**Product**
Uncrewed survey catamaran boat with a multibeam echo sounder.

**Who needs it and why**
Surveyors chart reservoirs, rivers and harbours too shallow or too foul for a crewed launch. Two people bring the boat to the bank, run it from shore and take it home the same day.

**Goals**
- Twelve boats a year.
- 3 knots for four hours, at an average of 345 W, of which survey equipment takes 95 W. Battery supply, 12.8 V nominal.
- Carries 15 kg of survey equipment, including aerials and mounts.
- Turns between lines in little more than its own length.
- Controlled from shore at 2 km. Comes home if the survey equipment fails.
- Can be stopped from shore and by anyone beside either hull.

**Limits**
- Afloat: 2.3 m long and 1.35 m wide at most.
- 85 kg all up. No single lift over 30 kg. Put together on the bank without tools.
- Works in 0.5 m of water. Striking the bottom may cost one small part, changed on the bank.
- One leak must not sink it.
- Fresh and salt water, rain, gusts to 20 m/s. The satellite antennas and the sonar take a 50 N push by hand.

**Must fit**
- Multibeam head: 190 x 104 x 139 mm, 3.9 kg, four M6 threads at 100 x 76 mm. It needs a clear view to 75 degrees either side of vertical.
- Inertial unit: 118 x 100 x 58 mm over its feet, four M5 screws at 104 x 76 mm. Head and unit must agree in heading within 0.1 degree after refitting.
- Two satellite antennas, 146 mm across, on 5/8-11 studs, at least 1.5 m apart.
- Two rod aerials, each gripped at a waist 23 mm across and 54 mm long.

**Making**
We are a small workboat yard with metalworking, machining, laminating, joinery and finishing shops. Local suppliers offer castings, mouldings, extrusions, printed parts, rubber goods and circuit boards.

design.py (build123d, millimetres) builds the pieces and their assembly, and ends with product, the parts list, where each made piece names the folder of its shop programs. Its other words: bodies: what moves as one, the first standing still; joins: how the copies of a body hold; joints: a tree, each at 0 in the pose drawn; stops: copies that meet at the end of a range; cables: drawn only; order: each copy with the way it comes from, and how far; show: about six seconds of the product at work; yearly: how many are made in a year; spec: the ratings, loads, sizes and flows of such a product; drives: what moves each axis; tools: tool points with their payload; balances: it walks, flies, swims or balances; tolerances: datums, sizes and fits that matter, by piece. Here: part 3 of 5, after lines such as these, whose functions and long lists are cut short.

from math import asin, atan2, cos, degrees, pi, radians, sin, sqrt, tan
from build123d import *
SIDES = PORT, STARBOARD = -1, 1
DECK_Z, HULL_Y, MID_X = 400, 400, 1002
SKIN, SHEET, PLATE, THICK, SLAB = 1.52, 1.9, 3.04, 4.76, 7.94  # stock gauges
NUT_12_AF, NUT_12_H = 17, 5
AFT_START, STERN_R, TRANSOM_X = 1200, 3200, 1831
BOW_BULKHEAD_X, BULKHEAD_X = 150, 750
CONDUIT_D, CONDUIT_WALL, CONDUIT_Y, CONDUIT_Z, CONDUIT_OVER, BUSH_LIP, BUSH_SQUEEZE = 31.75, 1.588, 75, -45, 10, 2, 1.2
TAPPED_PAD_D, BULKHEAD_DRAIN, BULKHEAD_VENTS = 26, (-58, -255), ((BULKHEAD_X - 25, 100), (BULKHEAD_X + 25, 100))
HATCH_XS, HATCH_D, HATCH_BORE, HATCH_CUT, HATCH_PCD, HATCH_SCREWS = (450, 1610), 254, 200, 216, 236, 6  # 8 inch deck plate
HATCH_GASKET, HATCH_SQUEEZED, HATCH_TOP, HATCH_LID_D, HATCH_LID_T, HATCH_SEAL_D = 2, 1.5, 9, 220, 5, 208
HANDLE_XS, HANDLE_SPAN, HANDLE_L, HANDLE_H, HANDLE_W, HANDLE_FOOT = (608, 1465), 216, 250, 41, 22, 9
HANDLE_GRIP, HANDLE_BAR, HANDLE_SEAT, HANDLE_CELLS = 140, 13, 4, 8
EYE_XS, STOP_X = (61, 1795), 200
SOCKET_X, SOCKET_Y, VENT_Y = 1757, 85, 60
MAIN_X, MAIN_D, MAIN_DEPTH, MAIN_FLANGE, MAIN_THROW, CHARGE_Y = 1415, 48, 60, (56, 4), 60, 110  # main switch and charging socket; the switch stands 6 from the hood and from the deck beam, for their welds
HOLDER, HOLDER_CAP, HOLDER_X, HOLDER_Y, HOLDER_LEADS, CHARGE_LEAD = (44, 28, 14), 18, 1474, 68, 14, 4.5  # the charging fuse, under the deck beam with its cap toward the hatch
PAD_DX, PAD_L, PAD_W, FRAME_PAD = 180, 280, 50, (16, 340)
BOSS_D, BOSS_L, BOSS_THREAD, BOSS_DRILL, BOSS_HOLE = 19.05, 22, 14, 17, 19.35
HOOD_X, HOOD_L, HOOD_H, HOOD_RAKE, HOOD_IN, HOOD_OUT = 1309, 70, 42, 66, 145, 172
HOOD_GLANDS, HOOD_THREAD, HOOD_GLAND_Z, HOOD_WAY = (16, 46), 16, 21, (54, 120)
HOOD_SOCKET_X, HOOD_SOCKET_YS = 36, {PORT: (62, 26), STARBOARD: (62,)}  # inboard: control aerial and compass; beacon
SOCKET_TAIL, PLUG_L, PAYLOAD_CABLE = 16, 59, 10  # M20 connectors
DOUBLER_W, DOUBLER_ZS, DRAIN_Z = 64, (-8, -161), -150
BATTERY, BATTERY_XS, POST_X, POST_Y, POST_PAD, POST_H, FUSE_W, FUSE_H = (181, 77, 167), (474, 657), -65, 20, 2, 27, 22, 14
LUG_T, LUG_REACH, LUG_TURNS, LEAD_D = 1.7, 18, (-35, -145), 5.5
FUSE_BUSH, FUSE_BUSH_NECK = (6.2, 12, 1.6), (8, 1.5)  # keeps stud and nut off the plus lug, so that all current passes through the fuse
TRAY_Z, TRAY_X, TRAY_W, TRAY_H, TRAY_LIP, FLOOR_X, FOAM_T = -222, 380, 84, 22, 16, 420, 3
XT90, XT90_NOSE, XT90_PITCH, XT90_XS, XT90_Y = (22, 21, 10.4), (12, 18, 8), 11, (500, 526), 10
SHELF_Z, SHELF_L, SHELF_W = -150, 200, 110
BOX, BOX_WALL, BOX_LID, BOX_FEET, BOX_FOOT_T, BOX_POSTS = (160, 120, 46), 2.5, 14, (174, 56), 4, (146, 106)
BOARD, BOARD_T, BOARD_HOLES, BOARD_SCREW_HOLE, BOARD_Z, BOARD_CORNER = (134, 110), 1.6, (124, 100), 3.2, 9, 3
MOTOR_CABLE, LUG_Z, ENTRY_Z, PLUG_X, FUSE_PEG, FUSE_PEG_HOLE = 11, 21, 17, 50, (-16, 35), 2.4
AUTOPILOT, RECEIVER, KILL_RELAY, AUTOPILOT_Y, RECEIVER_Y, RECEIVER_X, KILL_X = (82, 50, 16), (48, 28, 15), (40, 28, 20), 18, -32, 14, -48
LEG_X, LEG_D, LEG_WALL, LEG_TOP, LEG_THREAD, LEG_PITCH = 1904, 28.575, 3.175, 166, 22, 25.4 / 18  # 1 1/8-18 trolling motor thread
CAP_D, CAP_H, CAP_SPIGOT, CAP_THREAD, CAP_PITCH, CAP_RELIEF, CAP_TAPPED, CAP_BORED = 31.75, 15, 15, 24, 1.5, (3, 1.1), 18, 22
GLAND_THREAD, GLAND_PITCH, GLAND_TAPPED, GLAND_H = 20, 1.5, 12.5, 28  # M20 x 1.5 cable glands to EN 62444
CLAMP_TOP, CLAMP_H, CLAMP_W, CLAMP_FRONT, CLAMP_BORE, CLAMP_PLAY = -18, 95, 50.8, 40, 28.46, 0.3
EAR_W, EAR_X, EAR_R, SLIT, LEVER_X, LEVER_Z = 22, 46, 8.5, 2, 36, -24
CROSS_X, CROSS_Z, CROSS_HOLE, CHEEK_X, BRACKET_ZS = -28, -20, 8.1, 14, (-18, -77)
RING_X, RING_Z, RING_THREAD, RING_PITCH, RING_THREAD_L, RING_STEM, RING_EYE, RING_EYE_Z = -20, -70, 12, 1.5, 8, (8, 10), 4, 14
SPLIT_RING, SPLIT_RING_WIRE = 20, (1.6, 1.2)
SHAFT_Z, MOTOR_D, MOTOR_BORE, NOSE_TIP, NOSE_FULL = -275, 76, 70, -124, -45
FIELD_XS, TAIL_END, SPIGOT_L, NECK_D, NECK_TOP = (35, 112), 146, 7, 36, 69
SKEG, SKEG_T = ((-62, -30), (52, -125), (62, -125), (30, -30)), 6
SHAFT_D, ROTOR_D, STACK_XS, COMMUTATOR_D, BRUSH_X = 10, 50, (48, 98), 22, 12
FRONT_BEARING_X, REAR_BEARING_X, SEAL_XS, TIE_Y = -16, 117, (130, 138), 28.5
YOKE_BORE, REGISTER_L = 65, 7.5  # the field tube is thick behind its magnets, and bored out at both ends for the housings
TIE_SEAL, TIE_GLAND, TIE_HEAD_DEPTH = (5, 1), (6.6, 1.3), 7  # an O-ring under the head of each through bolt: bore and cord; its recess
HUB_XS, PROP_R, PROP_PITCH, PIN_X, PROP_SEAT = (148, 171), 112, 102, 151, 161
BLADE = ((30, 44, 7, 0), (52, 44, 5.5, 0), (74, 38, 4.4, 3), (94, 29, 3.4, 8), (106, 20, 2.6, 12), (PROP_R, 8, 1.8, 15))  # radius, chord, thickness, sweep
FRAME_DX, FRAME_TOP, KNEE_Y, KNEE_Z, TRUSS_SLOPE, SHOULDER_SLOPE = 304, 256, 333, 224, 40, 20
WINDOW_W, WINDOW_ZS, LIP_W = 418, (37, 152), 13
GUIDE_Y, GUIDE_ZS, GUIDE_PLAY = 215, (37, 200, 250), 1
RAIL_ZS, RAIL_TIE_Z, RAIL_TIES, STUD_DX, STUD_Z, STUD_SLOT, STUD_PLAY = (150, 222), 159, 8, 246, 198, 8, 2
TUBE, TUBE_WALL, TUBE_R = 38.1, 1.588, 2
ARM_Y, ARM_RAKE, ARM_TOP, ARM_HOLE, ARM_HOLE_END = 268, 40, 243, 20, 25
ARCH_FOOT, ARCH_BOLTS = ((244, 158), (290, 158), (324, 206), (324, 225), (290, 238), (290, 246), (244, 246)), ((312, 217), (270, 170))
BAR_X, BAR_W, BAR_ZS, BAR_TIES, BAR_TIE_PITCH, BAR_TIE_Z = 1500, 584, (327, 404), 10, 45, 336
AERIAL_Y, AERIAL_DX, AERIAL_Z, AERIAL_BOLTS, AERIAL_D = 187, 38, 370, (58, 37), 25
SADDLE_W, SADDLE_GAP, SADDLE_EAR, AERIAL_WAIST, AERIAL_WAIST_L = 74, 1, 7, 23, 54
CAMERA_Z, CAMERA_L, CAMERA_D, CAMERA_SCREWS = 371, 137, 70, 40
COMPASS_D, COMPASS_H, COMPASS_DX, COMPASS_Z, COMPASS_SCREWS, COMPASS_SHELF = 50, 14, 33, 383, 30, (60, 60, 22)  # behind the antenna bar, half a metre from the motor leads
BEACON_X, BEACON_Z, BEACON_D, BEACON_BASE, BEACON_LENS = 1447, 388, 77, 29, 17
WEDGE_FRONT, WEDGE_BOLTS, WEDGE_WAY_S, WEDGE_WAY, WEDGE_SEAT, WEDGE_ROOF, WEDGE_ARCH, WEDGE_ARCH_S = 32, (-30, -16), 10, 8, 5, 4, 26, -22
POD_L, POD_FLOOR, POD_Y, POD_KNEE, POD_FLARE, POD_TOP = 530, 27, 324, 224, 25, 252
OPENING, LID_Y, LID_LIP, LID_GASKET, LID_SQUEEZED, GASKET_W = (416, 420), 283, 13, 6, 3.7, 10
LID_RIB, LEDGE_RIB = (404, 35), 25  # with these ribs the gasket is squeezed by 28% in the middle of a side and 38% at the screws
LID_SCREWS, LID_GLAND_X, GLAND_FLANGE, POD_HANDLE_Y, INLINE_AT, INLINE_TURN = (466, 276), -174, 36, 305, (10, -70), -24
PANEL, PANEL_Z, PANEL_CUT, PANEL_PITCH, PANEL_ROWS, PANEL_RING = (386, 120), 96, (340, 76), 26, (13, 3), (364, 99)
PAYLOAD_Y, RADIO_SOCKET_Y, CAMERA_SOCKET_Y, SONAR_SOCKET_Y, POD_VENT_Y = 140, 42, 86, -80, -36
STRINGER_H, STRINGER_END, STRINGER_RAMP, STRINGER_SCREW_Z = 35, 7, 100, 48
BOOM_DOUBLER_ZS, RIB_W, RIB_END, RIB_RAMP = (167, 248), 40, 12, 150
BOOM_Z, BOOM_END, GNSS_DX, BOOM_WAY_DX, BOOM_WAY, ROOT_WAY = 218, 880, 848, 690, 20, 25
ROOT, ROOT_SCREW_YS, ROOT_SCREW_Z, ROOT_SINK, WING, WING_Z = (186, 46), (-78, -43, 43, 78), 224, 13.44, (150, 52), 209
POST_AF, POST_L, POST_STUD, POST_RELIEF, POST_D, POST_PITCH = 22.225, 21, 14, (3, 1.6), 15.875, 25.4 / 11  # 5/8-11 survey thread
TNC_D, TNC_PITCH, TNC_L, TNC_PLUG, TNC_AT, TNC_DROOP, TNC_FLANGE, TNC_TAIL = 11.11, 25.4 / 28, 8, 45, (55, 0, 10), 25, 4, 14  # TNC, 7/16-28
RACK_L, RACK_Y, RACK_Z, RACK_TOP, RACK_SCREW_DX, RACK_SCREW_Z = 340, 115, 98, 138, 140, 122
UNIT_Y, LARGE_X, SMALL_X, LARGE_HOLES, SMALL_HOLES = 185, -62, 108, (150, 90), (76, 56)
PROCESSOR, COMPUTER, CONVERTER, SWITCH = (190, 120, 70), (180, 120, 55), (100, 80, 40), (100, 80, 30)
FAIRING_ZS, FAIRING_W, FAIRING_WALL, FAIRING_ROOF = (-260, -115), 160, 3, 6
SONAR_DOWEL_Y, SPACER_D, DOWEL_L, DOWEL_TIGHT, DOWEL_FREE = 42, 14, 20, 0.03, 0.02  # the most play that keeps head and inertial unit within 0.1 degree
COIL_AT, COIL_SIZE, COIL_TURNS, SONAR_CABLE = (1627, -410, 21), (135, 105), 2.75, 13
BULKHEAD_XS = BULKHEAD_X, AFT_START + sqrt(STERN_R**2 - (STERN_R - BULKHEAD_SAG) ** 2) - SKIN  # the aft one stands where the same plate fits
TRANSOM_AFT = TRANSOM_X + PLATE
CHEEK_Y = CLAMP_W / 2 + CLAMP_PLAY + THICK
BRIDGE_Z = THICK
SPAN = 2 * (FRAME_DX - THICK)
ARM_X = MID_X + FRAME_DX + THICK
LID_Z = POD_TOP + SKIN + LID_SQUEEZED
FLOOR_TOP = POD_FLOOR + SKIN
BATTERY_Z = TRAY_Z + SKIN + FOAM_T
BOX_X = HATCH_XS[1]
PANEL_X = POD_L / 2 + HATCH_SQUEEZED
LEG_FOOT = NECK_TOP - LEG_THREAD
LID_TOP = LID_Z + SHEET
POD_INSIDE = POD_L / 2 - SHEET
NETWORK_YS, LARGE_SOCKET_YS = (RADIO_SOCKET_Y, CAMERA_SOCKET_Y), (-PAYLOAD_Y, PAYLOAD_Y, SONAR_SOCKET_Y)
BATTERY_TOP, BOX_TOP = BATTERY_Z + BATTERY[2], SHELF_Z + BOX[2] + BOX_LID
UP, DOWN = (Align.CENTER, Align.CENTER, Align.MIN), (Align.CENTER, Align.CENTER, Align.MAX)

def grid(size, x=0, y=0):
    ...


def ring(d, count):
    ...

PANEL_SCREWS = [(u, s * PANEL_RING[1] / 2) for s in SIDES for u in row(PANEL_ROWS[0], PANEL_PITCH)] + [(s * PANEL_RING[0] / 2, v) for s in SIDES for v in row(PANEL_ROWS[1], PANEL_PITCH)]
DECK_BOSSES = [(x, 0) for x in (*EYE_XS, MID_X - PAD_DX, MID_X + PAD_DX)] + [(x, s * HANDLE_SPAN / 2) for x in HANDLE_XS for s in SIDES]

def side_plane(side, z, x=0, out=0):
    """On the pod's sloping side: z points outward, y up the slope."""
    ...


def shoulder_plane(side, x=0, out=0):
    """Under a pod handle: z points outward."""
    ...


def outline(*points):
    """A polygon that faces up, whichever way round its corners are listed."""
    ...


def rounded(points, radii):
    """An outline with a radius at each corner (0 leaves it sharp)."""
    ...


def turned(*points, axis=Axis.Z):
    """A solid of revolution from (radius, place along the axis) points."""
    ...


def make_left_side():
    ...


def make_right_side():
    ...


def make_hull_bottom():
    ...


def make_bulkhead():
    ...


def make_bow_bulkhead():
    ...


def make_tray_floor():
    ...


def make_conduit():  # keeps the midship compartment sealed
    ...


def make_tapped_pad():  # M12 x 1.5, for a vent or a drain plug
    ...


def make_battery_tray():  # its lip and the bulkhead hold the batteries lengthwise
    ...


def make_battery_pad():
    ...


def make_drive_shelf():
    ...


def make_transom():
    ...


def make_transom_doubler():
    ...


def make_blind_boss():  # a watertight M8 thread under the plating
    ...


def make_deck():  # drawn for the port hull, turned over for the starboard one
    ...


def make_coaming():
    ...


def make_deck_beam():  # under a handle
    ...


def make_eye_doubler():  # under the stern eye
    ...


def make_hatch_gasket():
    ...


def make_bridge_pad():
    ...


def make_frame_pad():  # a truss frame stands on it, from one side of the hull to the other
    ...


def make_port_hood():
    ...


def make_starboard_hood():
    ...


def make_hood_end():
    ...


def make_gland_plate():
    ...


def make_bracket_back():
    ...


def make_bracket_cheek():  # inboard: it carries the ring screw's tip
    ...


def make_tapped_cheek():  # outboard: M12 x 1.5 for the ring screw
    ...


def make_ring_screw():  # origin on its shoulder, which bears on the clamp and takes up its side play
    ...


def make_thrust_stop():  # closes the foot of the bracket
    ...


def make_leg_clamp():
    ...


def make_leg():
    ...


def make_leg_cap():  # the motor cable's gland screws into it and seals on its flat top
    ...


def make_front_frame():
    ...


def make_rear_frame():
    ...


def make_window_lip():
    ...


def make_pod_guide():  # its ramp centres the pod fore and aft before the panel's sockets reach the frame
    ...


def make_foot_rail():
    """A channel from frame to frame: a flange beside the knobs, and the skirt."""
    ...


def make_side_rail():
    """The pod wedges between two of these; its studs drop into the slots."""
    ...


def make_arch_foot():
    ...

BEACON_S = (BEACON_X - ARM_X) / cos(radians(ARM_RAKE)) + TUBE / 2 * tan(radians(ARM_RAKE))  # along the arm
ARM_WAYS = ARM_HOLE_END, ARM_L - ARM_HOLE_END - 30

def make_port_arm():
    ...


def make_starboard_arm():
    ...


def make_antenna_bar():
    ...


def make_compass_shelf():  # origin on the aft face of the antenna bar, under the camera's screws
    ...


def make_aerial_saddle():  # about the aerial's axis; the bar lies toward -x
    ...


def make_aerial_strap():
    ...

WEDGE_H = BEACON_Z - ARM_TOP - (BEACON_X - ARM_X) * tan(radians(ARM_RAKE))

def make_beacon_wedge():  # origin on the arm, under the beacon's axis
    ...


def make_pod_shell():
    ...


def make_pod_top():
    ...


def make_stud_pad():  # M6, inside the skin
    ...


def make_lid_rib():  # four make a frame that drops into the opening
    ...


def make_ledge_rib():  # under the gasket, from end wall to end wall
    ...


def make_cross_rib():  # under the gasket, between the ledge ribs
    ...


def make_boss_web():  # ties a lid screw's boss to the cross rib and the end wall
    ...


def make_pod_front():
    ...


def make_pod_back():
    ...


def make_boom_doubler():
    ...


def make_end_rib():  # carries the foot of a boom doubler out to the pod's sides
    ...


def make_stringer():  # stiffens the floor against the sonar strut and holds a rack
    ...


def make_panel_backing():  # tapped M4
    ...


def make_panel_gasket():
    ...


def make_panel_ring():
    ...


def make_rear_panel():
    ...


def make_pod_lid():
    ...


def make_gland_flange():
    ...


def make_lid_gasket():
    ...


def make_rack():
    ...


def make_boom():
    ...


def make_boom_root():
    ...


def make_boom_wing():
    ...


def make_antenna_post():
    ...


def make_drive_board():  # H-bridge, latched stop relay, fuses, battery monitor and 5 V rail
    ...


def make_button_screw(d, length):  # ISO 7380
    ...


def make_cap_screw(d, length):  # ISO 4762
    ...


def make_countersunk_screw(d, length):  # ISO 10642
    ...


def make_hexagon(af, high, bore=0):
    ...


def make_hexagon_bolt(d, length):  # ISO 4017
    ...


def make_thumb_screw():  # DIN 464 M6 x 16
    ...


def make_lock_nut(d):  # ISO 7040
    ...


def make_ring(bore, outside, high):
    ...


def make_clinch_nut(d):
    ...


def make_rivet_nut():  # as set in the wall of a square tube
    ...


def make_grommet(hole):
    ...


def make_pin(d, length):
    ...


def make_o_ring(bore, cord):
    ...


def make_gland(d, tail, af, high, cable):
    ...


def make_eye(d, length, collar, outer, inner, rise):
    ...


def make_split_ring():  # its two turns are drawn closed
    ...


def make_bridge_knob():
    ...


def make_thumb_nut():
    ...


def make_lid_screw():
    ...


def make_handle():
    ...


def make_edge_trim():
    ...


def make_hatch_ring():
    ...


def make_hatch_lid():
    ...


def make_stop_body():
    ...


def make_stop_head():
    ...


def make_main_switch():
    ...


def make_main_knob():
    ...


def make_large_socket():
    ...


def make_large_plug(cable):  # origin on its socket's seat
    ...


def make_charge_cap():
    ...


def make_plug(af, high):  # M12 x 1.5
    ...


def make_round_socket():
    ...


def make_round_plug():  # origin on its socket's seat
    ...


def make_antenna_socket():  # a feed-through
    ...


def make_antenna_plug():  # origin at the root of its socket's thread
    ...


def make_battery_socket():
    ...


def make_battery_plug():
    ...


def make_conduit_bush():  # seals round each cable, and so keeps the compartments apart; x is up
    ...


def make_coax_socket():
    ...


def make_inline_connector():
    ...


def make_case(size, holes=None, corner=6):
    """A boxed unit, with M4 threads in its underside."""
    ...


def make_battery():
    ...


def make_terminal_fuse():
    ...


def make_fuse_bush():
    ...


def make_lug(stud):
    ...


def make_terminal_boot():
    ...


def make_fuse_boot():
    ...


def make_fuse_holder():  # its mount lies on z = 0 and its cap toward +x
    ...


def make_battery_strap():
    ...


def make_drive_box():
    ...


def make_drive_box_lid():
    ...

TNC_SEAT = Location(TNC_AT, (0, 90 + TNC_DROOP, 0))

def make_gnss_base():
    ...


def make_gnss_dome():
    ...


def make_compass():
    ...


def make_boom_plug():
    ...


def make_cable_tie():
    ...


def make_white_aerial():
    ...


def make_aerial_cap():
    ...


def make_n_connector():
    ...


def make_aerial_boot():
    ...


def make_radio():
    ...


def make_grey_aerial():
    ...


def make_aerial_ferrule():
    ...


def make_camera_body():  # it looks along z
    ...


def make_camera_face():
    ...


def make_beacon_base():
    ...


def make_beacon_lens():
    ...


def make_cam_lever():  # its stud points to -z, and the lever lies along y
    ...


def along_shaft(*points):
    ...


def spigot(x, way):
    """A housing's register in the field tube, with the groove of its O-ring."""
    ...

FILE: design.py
def tie_holes(d, x0, x1):
    return [Plane.YZ.offset(x0) * Pos(s * TIE_Y, 0) * Solid.make_cylinder(d / 2, x1 - x0) for s in SIDES]


def make_thruster_nose():
    r, joint = MOTOR_D / 2, FIELD_XS[0]
    with BuildPart() as nose:
        with BuildSketch():
            with BuildLine():
                Spline((NOSE_TIP, 0), (NOSE_TIP + 12, 14), (NOSE_TIP + 40, 30), (NOSE_FULL, r), tangents=((0.15, 1), (1, 0)))
                Polyline((NOSE_FULL, r), (joint, r), *[(x, radius) for radius, x in spigot(joint, 1)], (joint + SPIGOT_L, 0), (NOSE_TIP, 0))
            make_face()
        revolve(axis=Axis.X)
        Cylinder(NECK_D / 2, NECK_TOP, align=UP)
        with BuildSketch(Plane.XZ):
            add(rounded(SKEG, [0, 4, 2, 0]))
        extrude(amount=SKEG_T / 2, both=True)
        add(along_shaft((0, joint + SPIGOT_L), (25, joint + SPIGOT_L), (25, FRONT_BEARING_X + 8), (13, FRONT_BEARING_X + 8), (13, FRONT_BEARING_X), (10, FRONT_BEARING_X), (10, FRONT_BEARING_X - 4), (0, FRONT_BEARING_X - 4)), mode=Mode.SUBTRACT)
        with Locations((0, 0, NECK_TOP)):
            CounterBoreHole(7, LEG_D / 2, LEG_THREAD, NECK_TOP - 10)
        add(tie_holes(5, joint - 10, joint + SPIGOT_L), mode=Mode.SUBTRACT)
    return nose.part


def make_field_tube():
    (a, b), register, yoke = FIELD_XS, MOTOR_BORE / 2, YOKE_BORE / 2
    return along_shaft((register, a), (MOTOR_D / 2, a), (MOTOR_D / 2, b), (register, b), (register, b - REGISTER_L), (yoke, b - REGISTER_L), (yoke, a + REGISTER_L), (register, a + REGISTER_L))


def make_field_magnet():
    with BuildPart() as magnet:
        with BuildSketch(Plane.YZ.offset(STACK_XS[0] - 2)):
            Circle(YOKE_BORE / 2)
            Circle(ROTOR_D / 2 + 0.8, mode=Mode.SUBTRACT)
            add(outline((0, 0), (45, 18), (0, 60), (-45, 18)), mode=Mode.INTERSECT)
        extrude(amount=STACK_XS[1] - STACK_XS[0] + 4)
    return magnet.part


def make_thruster_tail():
    joint, seat = FIELD_XS[1], TAIL_END - TIE_HEAD_DEPTH
    with BuildPart() as tail:
        add(along_shaft((MOTOR_D / 2, TAIL_END), (MOTOR_D / 2, joint), *spigot(joint, -1), (24, joint - SPIGOT_L), (24, REAR_BEARING_X), (13, REAR_BEARING_X), (13, REAR_BEARING_X + 8),
                        (10, REAR_BEARING_X + 8), (10, REAR_BEARING_X + 10), (5.5, REAR_BEARING_X + 10), (5.5, SEAL_XS[0]), (11, SEAL_XS[0]), (11, TAIL_END)))
        add(tie_holes(5.3, joint - SPIGOT_L, TAIL_END) + tie_holes(TIE_GLAND[0], seat - TIE_GLAND[1], seat) + tie_holes(9.5, seat, TAIL_END), mode=Mode.SUBTRACT)
    return tail.part


def make_armature():
    r, (a, b), shaft = ROTOR_D / 2, STACK_XS, SHAFT_D / 2
    with BuildPart() as armature:
        add(along_shaft((0, FRONT_BEARING_X), (shaft, FRONT_BEARING_X), (shaft, FRONT_BEARING_X + 8), (6.5, FRONT_BEARING_X + 8), (6.5, BRUSH_X - 9), (COMMUTATOR_D / 2, BRUSH_X - 9), (COMMUTATOR_D / 2, BRUSH_X + 12),
                        (14, BRUSH_X + 12), (14, a - 18), (r - 4, a - 12), (r - 4, a), (shaft, a), (shaft, b), (r - 4, b), (r - 4, b + 10), (12, b + 15), (6.5, b + 15), (6.5, REAR_BEARING_X), (shaft, REAR_BEARING_X),
                        (shaft, PROP_SEAT - 1), (4, PROP_SEAT - 1), (4, HUB_XS[1] + 2), (0, HUB_XS[1] + 2)))
        with Locations((PIN_X, 0, 0)):
            Hole(3 / 2, SHAFT_D)
    return armature.part


def make_armature_stack():  # insulated laminations, pressed on the shaft; their slots are full of wire
    with BuildPart() as stack:
        with BuildSketch(Plane.YZ.offset(STACK_XS[0])):
            Circle(ROTOR_D / 2)
            Circle(SHAFT_D / 2, mode=Mode.SUBTRACT)
            with PolarLocations(ROTOR_D / 2, 12):  # mouths of the winding slots
                Rectangle(5, 2.5, mode=Mode.SUBTRACT)
        extrude(amount=STACK_XS[1] - STACK_XS[0])
    return stack.part


def make_brush_ring():
    with BuildPart() as holder:
        add(along_shaft((13, BRUSH_X + 4), (25, BRUSH_X + 4), (25, BRUSH_X + 7), (13, BRUSH_X + 7)))
        with Locations(*[(BRUSH_X, s * 18.5, 0) for s in SIDES]):
            Box(11, 11, 10)
            Box(8, 11, 6, mode=Mode.SUBTRACT)
    return holder.part


def make_brush():
    with BuildPart() as brush:
        with Locations((BRUSH_X, 16, 0)):
            Box(8, 14, 6)
        add(along_shaft((0, 0), (COMMUTATOR_D / 2 + 0.03, 0), (COMMUTATOR_D / 2 + 0.03, 2 * BRUSH_X), (0, 2 * BRUSH_X)), mode=Mode.SUBTRACT)
    return brush.part


def make_shaft_seal():
    r = SHAFT_D / 2
    return turned((11, 0), (11, 7), (9.5, 7), (9.5, 1.5), (7, 1.5), (7, 5.5), (r + 0.8, 5.5), (r, 4.5), (r + 0.8, 0))


def make_propeller():
    a, b = HUB_XS
    with BuildPart() as propeller:
        add(along_shaft((0, a), (MOTOR_D / 2, a), (MOTOR_D / 2, b - 5), (MOTOR_D / 2 - 4, b), (0, b)))
        for turn in (0, 180):
            sections = []
            for r, chord, t, sweep in BLADE:
                angle = degrees(atan2(PROP_PITCH, 2 * pi * r))
                with BuildSketch(Plane.XY.rotated((turn, 0, 0)).offset(r), mode=Mode.PRIVATE) as section:
                    with Locations(((a + b) / 2 + sweep / 2, sweep)):
                        Ellipse(t / 2, chord / 2, rotation=-min(angle, 23))  # left-handed: a turn about +x drives ahead
                sections.append(section.sketch)
            loft(sections)
        add(along_shaft((0, a), (SHAFT_D / 2 + 0.05, a), (SHAFT_D / 2 + 0.05, PROP_SEAT), (14, PROP_SEAT), (14, b), (0, b)), mode=Mode.SUBTRACT)
        with Locations((PIN_X + 1.5, 0, 0)):  # takes the drive pin
            Box(8, 3.05, 26, align=(Align.MAX, Align.CENTER, Align.CENTER), mode=Mode.SUBTRACT)
    return propeller.part


# ---------------------------------------------------------------- places
def placed(point, z=(0, 0, 1), x=None):
    return Plane(point, x_dir=x or ((0, 0, 1) if abs(z[0]) > 0.99 else (1, 0, 0)), z_dir=z).location


def hull(side, x=0, y=0, z=0, up=(0, 0, 1), along=None):
    return placed((x, side * HULL_Y + y, DECK_Z + z), up, along)


def hulls(points, up=(0, 0, 1), along=None):
    """The same places on both hulls, port first."""
    return [hull(s, *p, up=up, along=along) for s in SIDES for p in points]


def boat(x=0, y=0, z=0, up=(0, 0, 1), along=None):
    return placed((x, y, DECK_Z + z), up, along)


FORE, AFT, OVER, UNDER, ABEAM = (-1, 0, 0), (1, 0, 0), (0, 0, 1), (0, 0, -1), (0, 1, 0)
POD = boat(MID_X)
ENDS = [POD * Rot(0, 0, 180), POD]  # fore and aft end of the pod
ACROSS = placed((0, 0, 0), AFT, ABEAM)  # a plate drawn across the boat, its thickness aft
SHAFTS = [hull(s, LEG_X, 0, SHAFT_Z) for s in SIDES]
CLAMPS = [hull(s, LEG_X, 0, CLAMP_TOP) for s in SIDES]
HATCHES = hulls([(x, 0, 0) for x in HATCH_XS])
BATTERIES = hulls([(x, 0, BATTERY_Z) for x in BATTERY_XS])
BOXES = hulls([(BOX_X, 0, SHELF_Z)])
DECK_HANDLES = hulls([(x, 0, 0) for x in HANDLE_XS], along=ABEAM)
POD_HANDLES = [POD * shoulder_plane(s, 0, SKIN).location for s in SIDES]
HANDLE_BOLTS = [h * Pos(e * HANDLE_SPAN / 2, 0, 0) for h in DECK_HANDLES + POD_HANDLES for e in SIDES]
STUDS = [POD * side_plane(s, STUD_Z, e * STUD_DX).location for s in SIDES for e in SIDES]
RACKS = [POD * Rot(0, 0, 180), POD]
RACK_BOLTS = [POD * side_plane(s, RACK_SCREW_Z, e * RACK_SCREW_DX).location for s in SIDES for e in SIDES]
RACK_BOLTS += [r * placed((e * RACK_SCREW_DX, RACK_Y - SKIN - PLATE, STRINGER_SCREW_Z), (0, -1, 0)) for r in RACKS for e in SIDES]
ARM_AXIS_Z = ARM_TOP - TUBE / 2 / cos(radians(ARM_RAKE))
ARMS = [boat(ARM_X, s * ARM_Y, ARM_AXIS_Z) * Rot(0, -ARM_RAKE, 0) for s in SIDES]
AERIAL_X = BAR_X + THICK + AERIAL_DX
AERIALS = [boat(AERIAL_X, s * AERIAL_Y) for s in SIDES]
AERIAL_SCREWS = [p for s in SIDES for p in grid(AERIAL_BOLTS, s * AERIAL_Y, AERIAL_Z)]
WEDGE = boat(BEACON_X, -ARM_Y, BEACON_Z - WEDGE_H)
CAMERA = boat(BAR_X, 0, CAMERA_Z, FORE)
COMPASS = boat(BAR_X + THICK + COMPASS_DX, 0, COMPASS_Z)
PANEL_FACE = POD * Pos(PANEL_X, 0, PANEL_Z) * ACROSS
FAIRING = POD * Pos(0, 0, FAIRING_ZS[1])
GNSS_Z = BOOM_Z + TUBE / 2 + POST_L
GNSS = [boat(MID_X + e * GNSS_DX, 0, GNSS_Z) for e in SIDES]
FLIP = Rot(180, 0, 0)
SLOPE = radians(TRUSS_SLOPE)
GLAND_Y = HULL_Y - HOOD_IN - THICK
HOOD_ENTRIES = {(s, n): boat(HOOD_X + x, s * GLAND_Y, HOOD_GLAND_Z, (0, -s, 0)) for s in SIDES for n, x in enumerate(HOOD_GLANDS)}  # payload gland, link socket
HOOD_SEATS = AERIAL_SEAT, COMPASS_SEAT, BEACON_SEAT = [hull(s, HOOD_X + HOOD_SOCKET_X, -s * y, HOOD_H) for s in SIDES for y in HOOD_SOCKET_YS[s]]
NETWORK_SEATS, LARGE_SEATS = [[PANEL_FACE * Pos(y, 0, SHEET) for y in ys] for ys in (NETWORK_YS, LARGE_SOCKET_YS)]
ANTENNA_SEATS = [ENDS[0] * placed((POD_L / 2, 0, BOOM_Z), AFT), PANEL_FACE * Pos(0, 0, SHEET)]
MOTOR_SEATS, CHARGE_SEATS = [[hull(s, x, -s * y) for s in SIDES] for x, y in ((SOCKET_X, SOCKET_Y), (MAIN_X, CHARGE_Y))]
VENT_SEATS = [hull(s, x, -s * y) for s in SIDES for x, y in BULKHEAD_VENTS]  # battery and midship compartments
DRAIN_SEATS = [hull(s, x, *BULKHEAD_DRAIN, way) for s in SIDES for x, way in ((BULKHEAD_XS[0], FORE), (BULKHEAD_XS[1] + SKIN, AFT))]
POSTS = [[b * Pos(POST_X, pole * POST_Y, BATTERY[2] + POST_PAD + (FUSE_H if pole > 0 else 0)) * Rot(0, 0, turn) for b, turn in zip(BATTERIES, 2 * LUG_TURNS)] for pole in SIDES]  # under the lugs: minus, plus
XT90_SEATS = [hull(s, x, XT90_Y, BATTERY_TOP + n * XT90[2], (OVER, UNDER)[n], (0, -1, 0)) for s in SIDES for n, x in enumerate(XT90_XS)]  # both lie on the fore battery, under the hatch
CONDUIT_ENDS = BULKHEAD_XS[0] - CONDUIT_OVER, BULKHEAD_XS[1] + SKIN + CONDUIT_OVER
HOLDER_SEATS = [hull(s, HOLDER_X, -s * HOLDER_Y, -SKIN - THICK, UNDER) for s in SIDES]
HOOD_GLAND, LARGE_GLAND = (HOOD_THREAD, 8, 19, 25), (GLAND_THREAD, 10, 24, GLAND_H)  # thread, its length, spanner size, height


def hood_end(side):
    normal = Vector(0, side * sin(SLOPE), cos(SLOPE))
    return placed(Vector(HOOD_X, side * (HULL_Y + HOOD_OUT), DECK_Z) + normal * SHEET / 2, tuple(normal * -side), AFT)


def outboard(side, x, y, z):
    return placed((x, side * y, z), (0, side, 0), (-side, 0, 0))


if __name__ == "__main__":
    left_side, right_side, bottom, deck, transom, doubler = make_left_side(), make_right_side(), make_hull_bottom(), make_deck(), make_transom(), make_transom_doubler()
    bulkhead, bow_bulkhead, tray_floor, conduit, tray, shelf = make_bulkhead(), make_bow_bulkhead(), make_tray_floor(), make_conduit(), make_battery_tray(), make_drive_shelf()
    boss, coaming, pad, hood_plate, gland_plate, trim = make_blind_boss(), make_coaming(), make_bridge_pad(), make_hood_end(), make_gland_plate(), make_edge_trim()
    hatch_gasket, hatch_ring, hatch_lid, hatch_seal, handle = make_hatch_gasket(), make_hatch_ring(), make_hatch_lid(), make_o_ring(HATCH_SEAL_D - 3, 3), make_handle()
    clinch4, clinch5, clinch6, lock5, lock6, lock8 = *map(make_clinch_nut, (4, 5, 6)), *map(make_lock_nut, (5, 6, 8))
    eye, stop_body, stop_head, socket, plug = make_eye(8, 13, 20, 36, 20, 18), make_stop_body(), make_stop_head(), make_large_socket(), make_large_plug(MOTOR_CABLE)
    hood_gland, nut12, nut20, nut22 = make_gland(*HOOD_GLAND, PAYLOAD_CABLE), make_hexagon(NUT_12_AF, NUT_12_H, 12), make_hexagon(26, 6, 20), make_hexagon(27, 6, 22)
    vent, drain, battery, fuse, battery_pad, strap = make_plug(17, 7), make_plug(17, 5), make_battery(), make_terminal_fuse(), make_battery_pad(), make_battery_strap()
    box, box_lid, board = make_drive_box(), make_drive_box_lid(), make_drive_board()
    bracket, cheek, clamp, leg, leg_cap, lever, ring_screw = make_bracket_back(), make_bracket_cheek(), make_leg_clamp(), make_leg(), make_leg_cap(), make_cam_lever(), make_ring_screw()
    tapped_cheek, split_ring, leg_gland, rack_seal = make_tapped_cheek(), make_split_ring(), make_gland(*LARGE_GLAND, MOTOR_CABLE), make_ring(5.7, 10, 1)
    terminal_boot, fuse_boot, fuse_holder = make_terminal_boot(), make_fuse_boot(), make_fuse_holder()
    nose, field, magnet, tail, armature, brush_ring, brush = make_thruster_nose(), make_field_tube(), make_field_magnet(), make_thruster_tail(), make_armature(), make_brush_ring(), make_brush()

    outer_ring, inner_ring, shaft_seal, housing_seal, propeller = make_ring(15.1, 26, 8), make_ring(SHAFT_D, 15.1, 8), make_shaft_seal(), make_o_ring(MOTOR_BORE - 3, 1.8), make_propeller()
    armature_stack, bolt_seal = make_armature_stack(), make_o_ring(*TIE_SEAL)
    foot_rail, side_rail, lip, arch_foot, knob, thumb_nut = make_foot_rail(), make_side_rail(), make_window_lip(), make_arch_foot(), make_bridge_knob(), make_thumb_nut()
    saddle, aerial_strap, n_connector, rack, lid_screw = make_aerial_saddle(), make_aerial_strap(), make_n_connector(), make_rack(), make_lid_screw()
    boom, root, wing, boom_doubler, post, boom_plug, tie = make_boom(), make_boom_root(), make_boom_wing(), make_boom_doubler(), make_antenna_post(), make_boom_plug(), make_cable_tie()
    gnss_base, gnss_dome, washer8, washer6 = make_gnss_base(), make_gnss_dome(), make_ring(8.4, 16, 1.6), make_ring(6.4, 12, 1.6)
    stud, dowel, drive_pin, strut_bolt = make_hexagon_bolt(6, 50), make_pin(4, DOWEL_L), make_pin(3, 24), make_hexagon_bolt(8, 100)
    hatch_screw, root_screw = make_countersunk_screw(4, 16), make_countersunk_screw(6, 16)
    b4x8, b4x12, b5x8, b5x16, b5x60, b8x16, b8x25, b8x75 = [make_button_screw(*size) for size in ((4, 8), (4, 12), (5, 8), (5, 16), (5, 60), (8, 16), (8, 25), (8, 75))]
    c3x8, c4x8, c4x16, c5x14, c5x16, c5x110, c6x25, c8x12 = [make_cap_screw(*size) for size in ((3, 8), (4, 8), (4, 16), (5, 14), (5, 16), (5, 110), (6, 25), (8, 12))]
    rivet_nut, grommet, arm_grommet = make_rivet_nut(), make_grommet(BOOM_WAY), make_grommet(ARM_HOLE)
    beam, eye_doubler, rib, stringer, bush, bonded_seal = make_deck_beam(), make_eye_doubler(), make_end_rib(), make_stringer(), make_conduit_bush(), make_ring(8.7, 14, 1)
    round_socket, round_plug, nut16, battery_socket, battery_plug = make_round_socket(), make_round_plug(), make_hexagon(19, 3, 16), make_battery_socket(), make_battery_plug()
    tapped_pad, stud_pad, frame_pad, guide, thrust_stop, thumb_screw = make_tapped_pad(), make_stud_pad(), make_frame_pad(), make_pod_guide(), make_thrust_stop(), make_thumb_screw()
    lid_rib, ledge_rib, cross_rib, web, lug, fuse_lug, fuse_bush = make_lid_rib(), make_ledge_rib(), make_cross_rib(), make_boss_web(), make_lug(6), make_lug(8), make_fuse_bush()
    main_switch, main_knob, nut48, charge_cap = make_main_switch(), make_main_knob(), make_ring(MAIN_D, MAIN_FLANGE[0], 7), make_charge_cap()
    payload_plug, antenna_socket, antenna_plug = make_large_plug(PAYLOAD_CABLE), make_antenna_socket(), make_antenna_plug()
    spacer, isolator, sonar_dowel = make_ring(6.4, SPACER_D, FAIRING_ROOF), make_ring(6.4, SPACER_D, 1.6), make_pin(6, DOWEL_L)
    bosses = hulls([(x, y, -SKIN) for x, y in DECK_BOSSES]) + hulls([(TRANSOM_X - THICK, 0, CLAMP_TOP + z) for z in BRACKET_ZS], AFT)
    bosses += [p * Pos(0, 0, -SKIN) for p in HANDLE_BOLTS[8:]] + [POD * Pos(x, y, LID_Z) for x, y in grid(LID_SCREWS)]
    on_shaft = lambda xs: [m * Pos(x, 0, 0) * ACROSS for m in SHAFTS for x in xs]
    assembly = Compound(children=[
        *[hull(s) * left_side for s in SIDES],  # Left hull side
        *[hull(s) * right_side for s in SIDES],  # Right hull side
        *[hull(s) * bottom for s in SIDES],  # Hull bottom
        *[hull(s, TRANSOM_X) * ACROSS * transom for s in SIDES],  # Transom
        *[hull(s, TRANSOM_X - THICK) * ACROSS * doubler for s in SIDES],  # Transom doubler
        *[hull(s, x) * ACROSS * bulkhead for s in SIDES for x in BULKHEAD_XS],  # Bulkhead
        *[hull(s, BOW_BULKHEAD_X) * ACROSS * bow_bulkhead for s in SIDES],  # Bow bulkhead
        *[hull(s, FLOOR_X) * ACROSS * tray_floor for s in SIDES],  # Tray floor
        *[hull(s, CONDUIT_ENDS[0], CONDUIT_Y, CONDUIT_Z, AFT) * conduit for s in SIDES],  # Conduit
        *[hull(s, x, CONDUIT_Y, CONDUIT_Z, way) * bush for s in SIDES for x, way in zip(CONDUIT_ENDS, (FORE, AFT))],  # Conduit bush
        *[hull(s, TRAY_X, 0, TRAY_Z) * tray for s in SIDES],  # Battery tray
        *[b * shelf for b in BOXES],  # Drive shelf
        *[hull(s, 0, 0, -SKIN / 2, (0, 0, -s)) * deck for s in SIDES],  # Deck
        *[h * Pos(0, 0, -SKIN - THICK) * coaming for h in HATCHES],  # Coaming
        *[p * beam for p in hulls([(x, 0, -SKIN - THICK) for x in HANDLE_XS])],  # Deck beam
        *[hull(s, EYE_XS[1], 0, -SKIN - THICK) * eye_doubler for s in SIDES],  # Eye doubler
        *[p * pad for p in hulls([(MID_X + e * PAD_DX, 0, 0) for e in SIDES])],  # Bridge pad
        *[p * frame_pad for p in hulls([(MID_X + e * (FRAME_DX - FRAME_PAD[0] / 2), 0, 0) for e in SIDES])],  # Frame pad
        *[p * Pos(0, 0, -SKIN - THICK) * tapped_pad for p in VENT_SEATS + DRAIN_SEATS],  # Tapped pad
        *[p * boss for p in bosses],  # Blind boss
        hull(PORT, HOOD_X) * make_port_hood(),  # Port hood-1
        hull(STARBOARD, HOOD_X) * make_starboard_hood(),  # Starboard hood-1
        *[hood_end(s) * hood_plate for s in SIDES],  # Hood end
        *[boat(HOOD_X, s * (GLAND_Y + THICK / 2), 0, (0, -1, 0)) * gland_plate for s in SIDES],  # Gland plate
        *[b * Pos(x, y, -SKIN) * FLIP * clinch4 for b in BOXES for x, y in grid(BOX_FEET)],  # Shelf nut
        *[hull(s, 0, 0, -SKIN / 2) * trim for s in SIDES],  # Edge trim
        *[h * Pos(0, 0, (HATCH_SQUEEZED - HATCH_GASKET) / 2) * hatch_gasket for h in HATCHES],  # Hatch gasket
        *[h * hatch_ring for h in HATCHES],  # Hatch ring
        *[h * Pos(x, y, HATCH_TOP) * hatch_screw for h in HATCHES for x, y in ring(HATCH_PCD, HATCH_SCREWS)],  # Hatch screw
        *[h * Pos(0, 0, HATCH_TOP - 0.85) * hatch_seal for h in HATCHES],  # Hatch O-ring
        *[h * Pos(0, 0, HATCH_TOP) * hatch_lid for h in HATCHES],  # Hatch lid
        *[h * handle for h in DECK_HANDLES + POD_HANDLES],  # Handle
        *[p * Pos(0, 0, HANDLE_SEAT) * b8x16 for p in HANDLE_BOLTS],  # Handle screw
        *[p * eye for p in hulls([(x, 0, 0) for x in EYE_XS])],  # Eye bolt
        *[hull(s, STOP_X) * stop_body for s in SIDES],  # Stop button body
        *[hull(s, STOP_X) * stop_head for s in SIDES],  # Stop button head
        *[hull(s, STOP_X, 0, -SKIN, UNDER) * nut22 for s in SIDES],  # Stop button nut
        *[p * socket for p in MOTOR_SEATS],  # Motor socket
        *[p * socket for p in CHARGE_SEATS],  # Charge socket
        *[p * charge_cap for p in CHARGE_SEATS],  # Charge cap
        *[p * FLIP * nut20 for p in [q * Pos(0, 0, -SKIN) for q in MOTOR_SEATS + CHARGE_SEATS] + [q * Pos(0, 0, -SHEET) for q in LARGE_SEATS]],  # Socket nut
        *[p * plug for p in MOTOR_SEATS],  # Motor plug
        *[hull(s, MAIN_X) * main_switch for s in SIDES],  # Main switch
        *[hull(s, MAIN_X) * main_knob for s in SIDES],  # Main switch knob
        *[hull(s, MAIN_X, 0, -SKIN, UNDER) * nut48 for s in SIDES],  # Main switch nut
        *[p * fuse_holder for p in HOLDER_SEATS],  # Charge fuse holder
        *[p * vent for p in [hull(s, SOCKET_X, s * VENT_Y) for s in SIDES] + VENT_SEATS + [PANEL_FACE * Pos(POD_VENT_Y, 0, SHEET)]],  # Membrane vent
        *[p * FLIP * nut12 for p in [hull(s, SOCKET_X, s * VENT_Y, -SKIN) for s in SIDES] + [PANEL_FACE * Pos(POD_VENT_Y, 0, 0)]],  # Vent nut
        *[p * drain for p in hulls([(TRANSOM_AFT, 0, DRAIN_Z)], AFT) + DRAIN_SEATS],  # Drain plug
        *[HOOD_ENTRIES[s, 0] * hood_gland for s in SIDES],  # Hood gland
        *[HOOD_ENTRIES[s, 1] * round_socket for s in SIDES],  # Hull socket
        *[HOOD_ENTRIES[s, 1] * round_plug for s in SIDES],  # Hull plug
        AERIAL_SEAT * round_socket,  # Aerial lead socket-1
        AERIAL_SEAT * round_plug,  # Aerial lead plug-1
        COMPASS_SEAT * round_socket,  # Compass socket-1
        COMPASS_SEAT * round_plug,  # Compass plug-1
        BEACON_SEAT * round_socket,  # Beacon socket-1
        BEACON_SEAT * round_plug,  # Beacon plug-1
        *[b * Pos(0, 0, -FOAM_T) * battery_pad for b in BATTERIES],  # Battery pad
        *[b * battery for b in BATTERIES],  # Battery
        *[b * Pos(POST_X, POST_Y, BATTERY[2] + POST_PAD) * fuse for b in BATTERIES],  # Terminal fuse
        *[p * lug for p in POSTS[0]],  # Terminal lug
        *[p * Pos(0, 0, LUG_T) * lock6 for p in POSTS[0]],  # Terminal nut
        *[p * fuse_lug for p in POSTS[1]],  # Fuse lug
        *[p * Pos(0, 0, LUG_T) * fuse_bush for p in POSTS[1]],  # Fuse bush
        *[p * Pos(0, 0, LUG_T + FUSE_BUSH[2]) * lock6 for p in POSTS[1]],  # Fuse nut
        *[p * terminal_boot for p in POSTS[0]],  # Terminal boot
        *[p * fuse_boot for p in POSTS[1]],  # Fuse boot
        *[p * battery_socket for p in XT90_SEATS],  # Battery socket
        *[p * battery_plug for p in XT90_SEATS],  # Battery plug
        *[p * strap for p in hulls([(x, 0, TRAY_Z) for x in BATTERY_XS])],  # Battery strap
        *[b * box for b in BOXES],  # Drive box
        *[b * Pos(x, y, BOX_FOOT_T) * c4x8 for b in BOXES for x, y in grid(BOX_FEET)],  # Box screw
        *[b * Pos(0, 0, BOARD_Z) * board for b in BOXES],  # Drive board
        *[b * Pos(x, y, BOARD_Z + BOARD_T) * c3x8 for b in BOXES for x, y in grid(BOARD_HOLES)],  # Board screw
        *[b * Pos(0, 0, BOX[2]) * box_lid for b in BOXES],  # Drive box lid
        *[b * Pos(x, y, BOX[2] + 8) * c4x16 for b in BOXES for x, y in grid(BOX_POSTS)],  # Box lid screw
        BOXES[0] * Pos(0, AUTOPILOT_Y, BOX[2] + BOX_LID) * make_case(AUTOPILOT),  # Autopilot-1
        BOXES[0] * Pos(RECEIVER_X, RECEIVER_Y, BOX[2] + BOX_LID) * make_case(RECEIVER, corner=3),  # Radio receiver-1
        BOXES[0] * Pos(KILL_X, RECEIVER_Y, BOX[2] + BOX_LID) * make_case(KILL_RELAY, corner=3),  # Kill relay-1
        *[hull(s, TRANSOM_AFT, 0, CLAMP_TOP) * ACROSS * bracket for s in SIDES],  # Bracket back
        *[c * Pos(0, -s * (CHEEK_Y - THICK / 2), 0) * Rot(90, 0, 0) * cheek for s, c in zip(SIDES, CLAMPS)],  # Bracket cheek
        *[c * Pos(0, s * (CHEEK_Y - THICK / 2), 0) * Rot(90, 0, 0) * tapped_cheek for s, c in zip(SIDES, CLAMPS)],  # Tapped cheek
        *[c * Pos(-CLAMP_FRONT, 0, -CLAMP_H) * thrust_stop for c in CLAMPS],  # Thrust stop
        *[p * b8x25 for p in hulls([(TRANSOM_AFT + THICK, 0, CLAMP_TOP + z) for z in BRACKET_ZS], AFT)],  # Bracket screw
        *[c * clamp for c in CLAMPS],  # Leg clamp
        *[c * outboard(s, CROSS_X, CHEEK_Y, CROSS_Z) * b8x75 for s, c in zip(SIDES, CLAMPS)],  # Cross bolt
        *[c * outboard(-s, CROSS_X, CHEEK_Y, CROSS_Z) * lock8 for s, c in zip(SIDES, CLAMPS)],  # Cross nut
        *[c * outboard(s, LEVER_X, EAR_W / 2, LEVER_Z) * Rot(0, 0, 180) * lever for s, c in zip(SIDES, CLAMPS)],  # Cam lever
        *[c * outboard(-s, LEVER_X, EAR_W / 2, LEVER_Z) * lock6 for s, c in zip(SIDES, CLAMPS)],  # Lever nut
        *[c * outboard(s, RING_X, CLAMP_W / 2, RING_Z) * ring_screw for s, c in zip(SIDES, CLAMPS)],  # Ring screw
        *[c * outboard(s, RING_X, CLAMP_W / 2 + RING_EYE_Z, RING_Z - SPLIT_RING / 2 + RING_EYE / 4) * split_ring for s, c in zip(SIDES, CLAMPS)],  # Split ring
        *[m * Pos(0, 0, LEG_FOOT) * leg for m in SHAFTS],  # Leg
        *[hull(s, LEG_X, 0, LEG_TOP) * leg_cap for s in SIDES],  # Leg cap
        *[hull(s, LEG_X, 0, LEG_TOP + CAP_H) * leg_gland for s in SIDES],  # Leg gland
        *[m * nose for m in SHAFTS],  # Thruster nose
        *[m * field for m in SHAFTS],  # Field tube
        *[m * Rot(turn, 0, 0) * magnet for m in SHAFTS for turn in (0, 180)],  # Field magnet
        *[m * tail for m in SHAFTS],  # Thruster tail
        *[m * brush_ring for m in SHAFTS],  # Brush ring
        *[m * Rot(turn, 0, 0) * brush for m in SHAFTS for turn in (0, 180)],  # Brush
        *[p * outer_ring for p in on_shaft((FRONT_BEARING_X, REAR_BEARING_X))],  # Bearing outer ring
        *[p * inner_ring for p in on_shaft((FRONT_BEARING_X, REAR_BEARING_X))],  # Bearing inner ring
        *[p * shaft_seal for p in on_shaft(SEAL_XS)],  # Shaft seal
        *[p * housing_seal for p in on_shaft((FIELD_XS[0] + 3.4, FIELD_XS[1] - 3.4))],  # Housing O-ring
        *[p * Pos(s * TIE_Y, 0, 0) * c5x110 for p in on_shaft([TAIL_END - TIE_HEAD_DEPTH]) for s in SIDES],  # Through bolt
        *[p * Pos(s * TIE_Y, 0, -TIE_GLAND[1] / 2) * bolt_seal for p in on_shaft([TAIL_END - TIE_HEAD_DEPTH]) for s in SIDES],  # Bolt O-ring
        *[m * armature for m in SHAFTS],  # Armature
        *[m * armature_stack for m in SHAFTS],  # Armature stack
        *[m * Pos(PIN_X, 0, -12) * drive_pin for m in SHAFTS],  # Drive pin
        *[m * propeller for m in SHAFTS],  # Propeller
        *[p * washer8 for p in on_shaft([PROP_SEAT])],  # Propeller washer
        *[p * lock8 for p in on_shaft([PROP_SEAT + 1.6])],  # Propeller nut
        boat(MID_X - FRAME_DX) * ACROSS * make_front_frame(),  # Front frame-1
        boat(MID_X + FRAME_DX - THICK) * ACROSS * make_rear_frame(),  # Rear frame-1
        *[e * Pos(FRAME_DX, 0, WINDOW_ZS[1]) * lip for e in ENDS],  # Window lip
        *[e * Pos(SPAN / 2, s * GUIDE_Y, 0) * Rot(90, 0, 0) * guide for e in ENDS for s in SIDES],  # Pod guide
        *[r * foot_rail for r in RACKS],  # Foot rail
        *[POD * side_plane(s, STUD_Z).location * side_rail for s in SIDES],  # Side rail
        *[p * knob for p in hulls([(MID_X + e * PAD_DX, 0, BRIDGE_Z + PLATE) for e in SIDES])],  # Bridge knob
        *[boat(ARM_X - THICK / 2, 0, 0, (s, 0, 0), (0, s, 0)) * arch_foot for s in SIDES],  # Arch foot
        ARMS[0] * make_port_arm(),  # Port arm-1
        ARMS[1] * make_starboard_arm(),  # Starboard arm-1
        boat(BAR_X) * ACROSS * make_antenna_bar(),  # Antenna bar-1
        *[boat(ARM_X, s * y, z, AFT) * thumb_screw for s in SIDES for y, z in ARCH_BOLTS],  # Arch bolt
        *[boat(ARM_X - 2 * THICK, s * y, z, FORE) * clinch6 for s in SIDES for y, z in ARCH_BOLTS],  # Arch nut
        *[a * Pos(0, 0, AERIAL_Z) * saddle for a in AERIALS],  # Aerial saddle
        *[a * Pos(0, 0, AERIAL_Z) * aerial_strap for a in AERIALS],  # Aerial strap
        *[boat(AERIAL_X + SADDLE_GAP / 2 + SADDLE_EAR, y, z, AFT) * b5x60 for y, z in AERIAL_SCREWS],  # Aerial screw
        *[boat(BAR_X, y, z, FORE) * lock5 for y, z in AERIAL_SCREWS],  # Aerial nut
        AERIALS[0] * make_grey_aerial(),  # Grey aerial-1
        AERIALS[0] * make_aerial_ferrule(),  # Aerial ferrule-1
        AERIALS[1] * make_white_aerial(),  # White aerial-1
        AERIALS[1] * make_aerial_cap(),  # Aerial cap-1
        AERIALS[1] * make_radio(),  # Data radio-1
        AERIALS[0] * n_connector,  # Grey aerial socket-1
        AERIALS[0] * make_aerial_boot(),  # Aerial boot-1
        AERIALS[1] * n_connector,  # White aerial socket-1
        CAMERA * make_camera_body(),  # Camera body-1
        CAMERA * make_camera_face(),  # Camera face-1
        *[boat(BAR_X + THICK + SHEET, s * CAMERA_SCREWS / 2, CAMERA_Z, AFT) * b5x16 for s in SIDES],  # Camera screw
        boat(BAR_X + THICK) * make_compass_shelf(),  # Compass shelf-1
        COMPASS * make_compass(),  # GNSS compass-1
        *[COMPASS * Pos(s * COMPASS_SCREWS / 2, 0, -SHEET) * FLIP * b4x8 for s in SIDES],  # Compass screw
        WEDGE * make_beacon_wedge(),  # Beacon wedge-1
        WEDGE * Pos(0, 0, WEDGE_H - WEDGE_ROOF) * Rot(180, 0, 30) * nut12,  # Beacon nut-1
        *[ARMS[0] * Pos(BEACON_S + s, 0, TUBE / 2 + WEDGE_SEAT) * c5x16 for s in WEDGE_BOLTS],  # Wedge screw
        *[ARMS[0] * Pos(BEACON_S + s, 0, TUBE / 2) * rivet_nut for s in WEDGE_BOLTS],  # Wedge nut
        ARMS[0] * Pos(BEACON_S + WEDGE_WAY_S, 0, TUBE / 2) * make_grommet(WEDGE_WAY),  # Wedge grommet-1
        *[ARMS[0] * Pos(s, 0, -TUBE / 2) * FLIP * arm_grommet for s in ARM_WAYS],  # Arm grommet
        boat(BEACON_X, -ARM_Y, BEACON_Z) * make_beacon_base(),  # Beacon base-1
        boat(BEACON_X, -ARM_Y, BEACON_Z + BEACON_BASE) * make_beacon_lens(),  # Beacon lens-1
        POD * make_pod_shell(),  # Pod shell-1
        POD * make_pod_top(),  # Pod top-1
        *[r * Pos(0, OPENING[1] / 2, POD_TOP) * ledge_rib for r in RACKS],  # Ledge rib
        *[e * Pos(OPENING[0] / 2, 0, POD_TOP) * Rot(0, 0, -90) * cross_rib for e in ENDS],  # Cross rib
        *[e * Pos((POD_INSIDE + OPENING[0] / 2 + SKIN) / 2, s * (LID_SCREWS[1] + BOSS_D) / 2, POD_TOP) * Rot(0, 0, 90 - 90 * s) * web for e in ENDS for s in SIDES],  # Boss web
        POD * Pos(-POD_L / 2, 0, 0) * ACROSS * make_pod_front(),  # Pod front-1
        POD * Pos(POD_INSIDE, 0, 0) * ACROSS * make_pod_back(),  # Pod back-1
        *[e * Pos(POD_INSIDE - THICK, 0, 0) * ACROSS * boom_doubler for e in ENDS],  # Boom doubler
        *[e * Pos(POD_INSIDE, 0, BOOM_DOUBLER_ZS[0] - PLATE) * Rot(0, 0, 90) * rib for e in ENDS],  # End rib
        *[r * Pos(0, RACK_Y - SKIN, FLOOR_TOP) * Rot(90, 0, 0) * stringer for r in RACKS],  # Stringer
        POD * Pos(POD_INSIDE - THICK, 0, PANEL_Z) * ACROSS * make_panel_backing(),  # Panel backing-1
        *[e * placed((POD_INSIDE - THICK, y, ROOT_SCREW_Z), FORE) * clinch6 for e in ENDS for y in ROOT_SCREW_YS],  # Boom nut
        *[p * antenna_socket for p in ANTENNA_SEATS],  # Antenna socket
        *[p * antenna_plug for p in [q * Pos(0, 0, TNC_FLANGE) for q in ANTENNA_SEATS] + [g * TNC_SEAT for g in GNSS]],  # Antenna plug
        ENDS[1] * placed((POD_INSIDE - THICK, 0, BOOM_Z), FORE) * drain,  # Blanking plug-1
        *[p * Pos(0, 0, -SKIN - THICK) * stud_pad for p in STUDS],  # Stud pad
        *[p * Pos(0, 0, -SKIN - THICK) * FLIP * stud for p in STUDS],  # Pod stud
        *[p * Pos(0, 0, PLATE) * thumb_nut for p in STUDS],  # Thumb nut
        PANEL_FACE * Pos(0, 0, -(HATCH_SQUEEZED + HATCH_GASKET) / 2) * make_panel_gasket(),  # Panel gasket-1
        PANEL_FACE * make_rear_panel(),  # Rear panel-1
        PANEL_FACE * Pos(0, 0, SHEET) * make_panel_ring(),  # Panel ring-1
        *[PANEL_FACE * Pos(y, z, SHEET + SKIN) * b4x12 for y, z in PANEL_SCREWS],  # Panel screw
        *[p * socket for p in LARGE_SEATS[:2]],  # Payload socket
        *[p * payload_plug for p in LARGE_SEATS[:2]],  # Payload plug
        LARGE_SEATS[2] * socket,  # Sonar socket-1
        LARGE_SEATS[2] * make_large_plug(SONAR_CABLE),  # Sonar plug-1
        *[p * round_socket for p in NETWORK_SEATS],  # Network socket
        *[p * round_plug for p in NETWORK_SEATS],  # Network plug
        *[p * Pos(0, 0, -SHEET) * FLIP * nut16 for p in HOOD_SEATS + NETWORK_SEATS],  # Panel socket nut
        *[p * FLIP * nut12 for p in (PANEL_FACE, POD * Pos(0, 0, LID_Z))],  # Small gland nut
        POD * Pos(LID_GLAND_X, 0, LID_TOP) * make_gland_flange(),  # Gland flange-1
        POD * Pos(LID_GLAND_X, 0, LID_TOP + SKIN) * make_gland(*LARGE_GLAND, 6),  # Large gland-1
        POD * Pos(LID_GLAND_X, 0, LID_Z) * FLIP * nut20,  # Large gland nut-1
        POD * Pos(0, 0, LID_Z - (LID_SQUEEZED + LID_GASKET) / 2) * make_lid_gasket(),  # Lid gasket-1
        POD * make_pod_lid(),  # Pod lid-1
        *[POD * Rot(0, 0, 90 * k) * Pos(0, LID_RIB[0] / 2 - k % 2 * SKIN, LID_Z) * lid_rib for k in range(4)],  # Lid rib
        *[POD * Pos(x, y, LID_TOP) * lid_screw for x, y in grid(LID_SCREWS)],  # Lid screw
        POD * Pos(0, 0, LID_TOP) * make_coax_socket(),  # Coax socket-1
        POD * Pos(*INLINE_AT, LID_TOP + 11) * Rot(0, 0, INLINE_TURN) * make_inline_connector(),  # Inline connector-1
        *[r * rack for r in RACKS],  # Rack
        *[p * Pos(0, 0, -SKIN - (SKIN if k < 4 else PLATE)) * FLIP * clinch5 for k, p in enumerate(RACK_BOLTS)],  # Rack nut
        *[p * rack_seal for p in RACK_BOLTS[:4]],  # Rack seal
        *[p * Pos(0, 0, 1 if k < 4 else 0) * b5x8 for k, p in enumerate(RACK_BOLTS)],  # Rack screw
        RACKS[0] * Pos(LARGE_X, UNIT_Y, RACK_Z + SKIN) * make_case(PROCESSOR, LARGE_HOLES),  # Sonar processor-1

        RACKS[0] * Pos(SMALL_X, UNIT_Y, RACK_Z + SKIN) * make_case(SWITCH, SMALL_HOLES),  # Ethernet switch-1
        RACKS[1] * Pos(LARGE_X, UNIT_Y, RACK_Z + SKIN) * make_case(COMPUTER, LARGE_HOLES),  # Computer-1
        RACKS[1] * Pos(SMALL_X, UNIT_Y, RACK_Z + SKIN) * make_case(CONVERTER, SMALL_HOLES),  # Converter-1
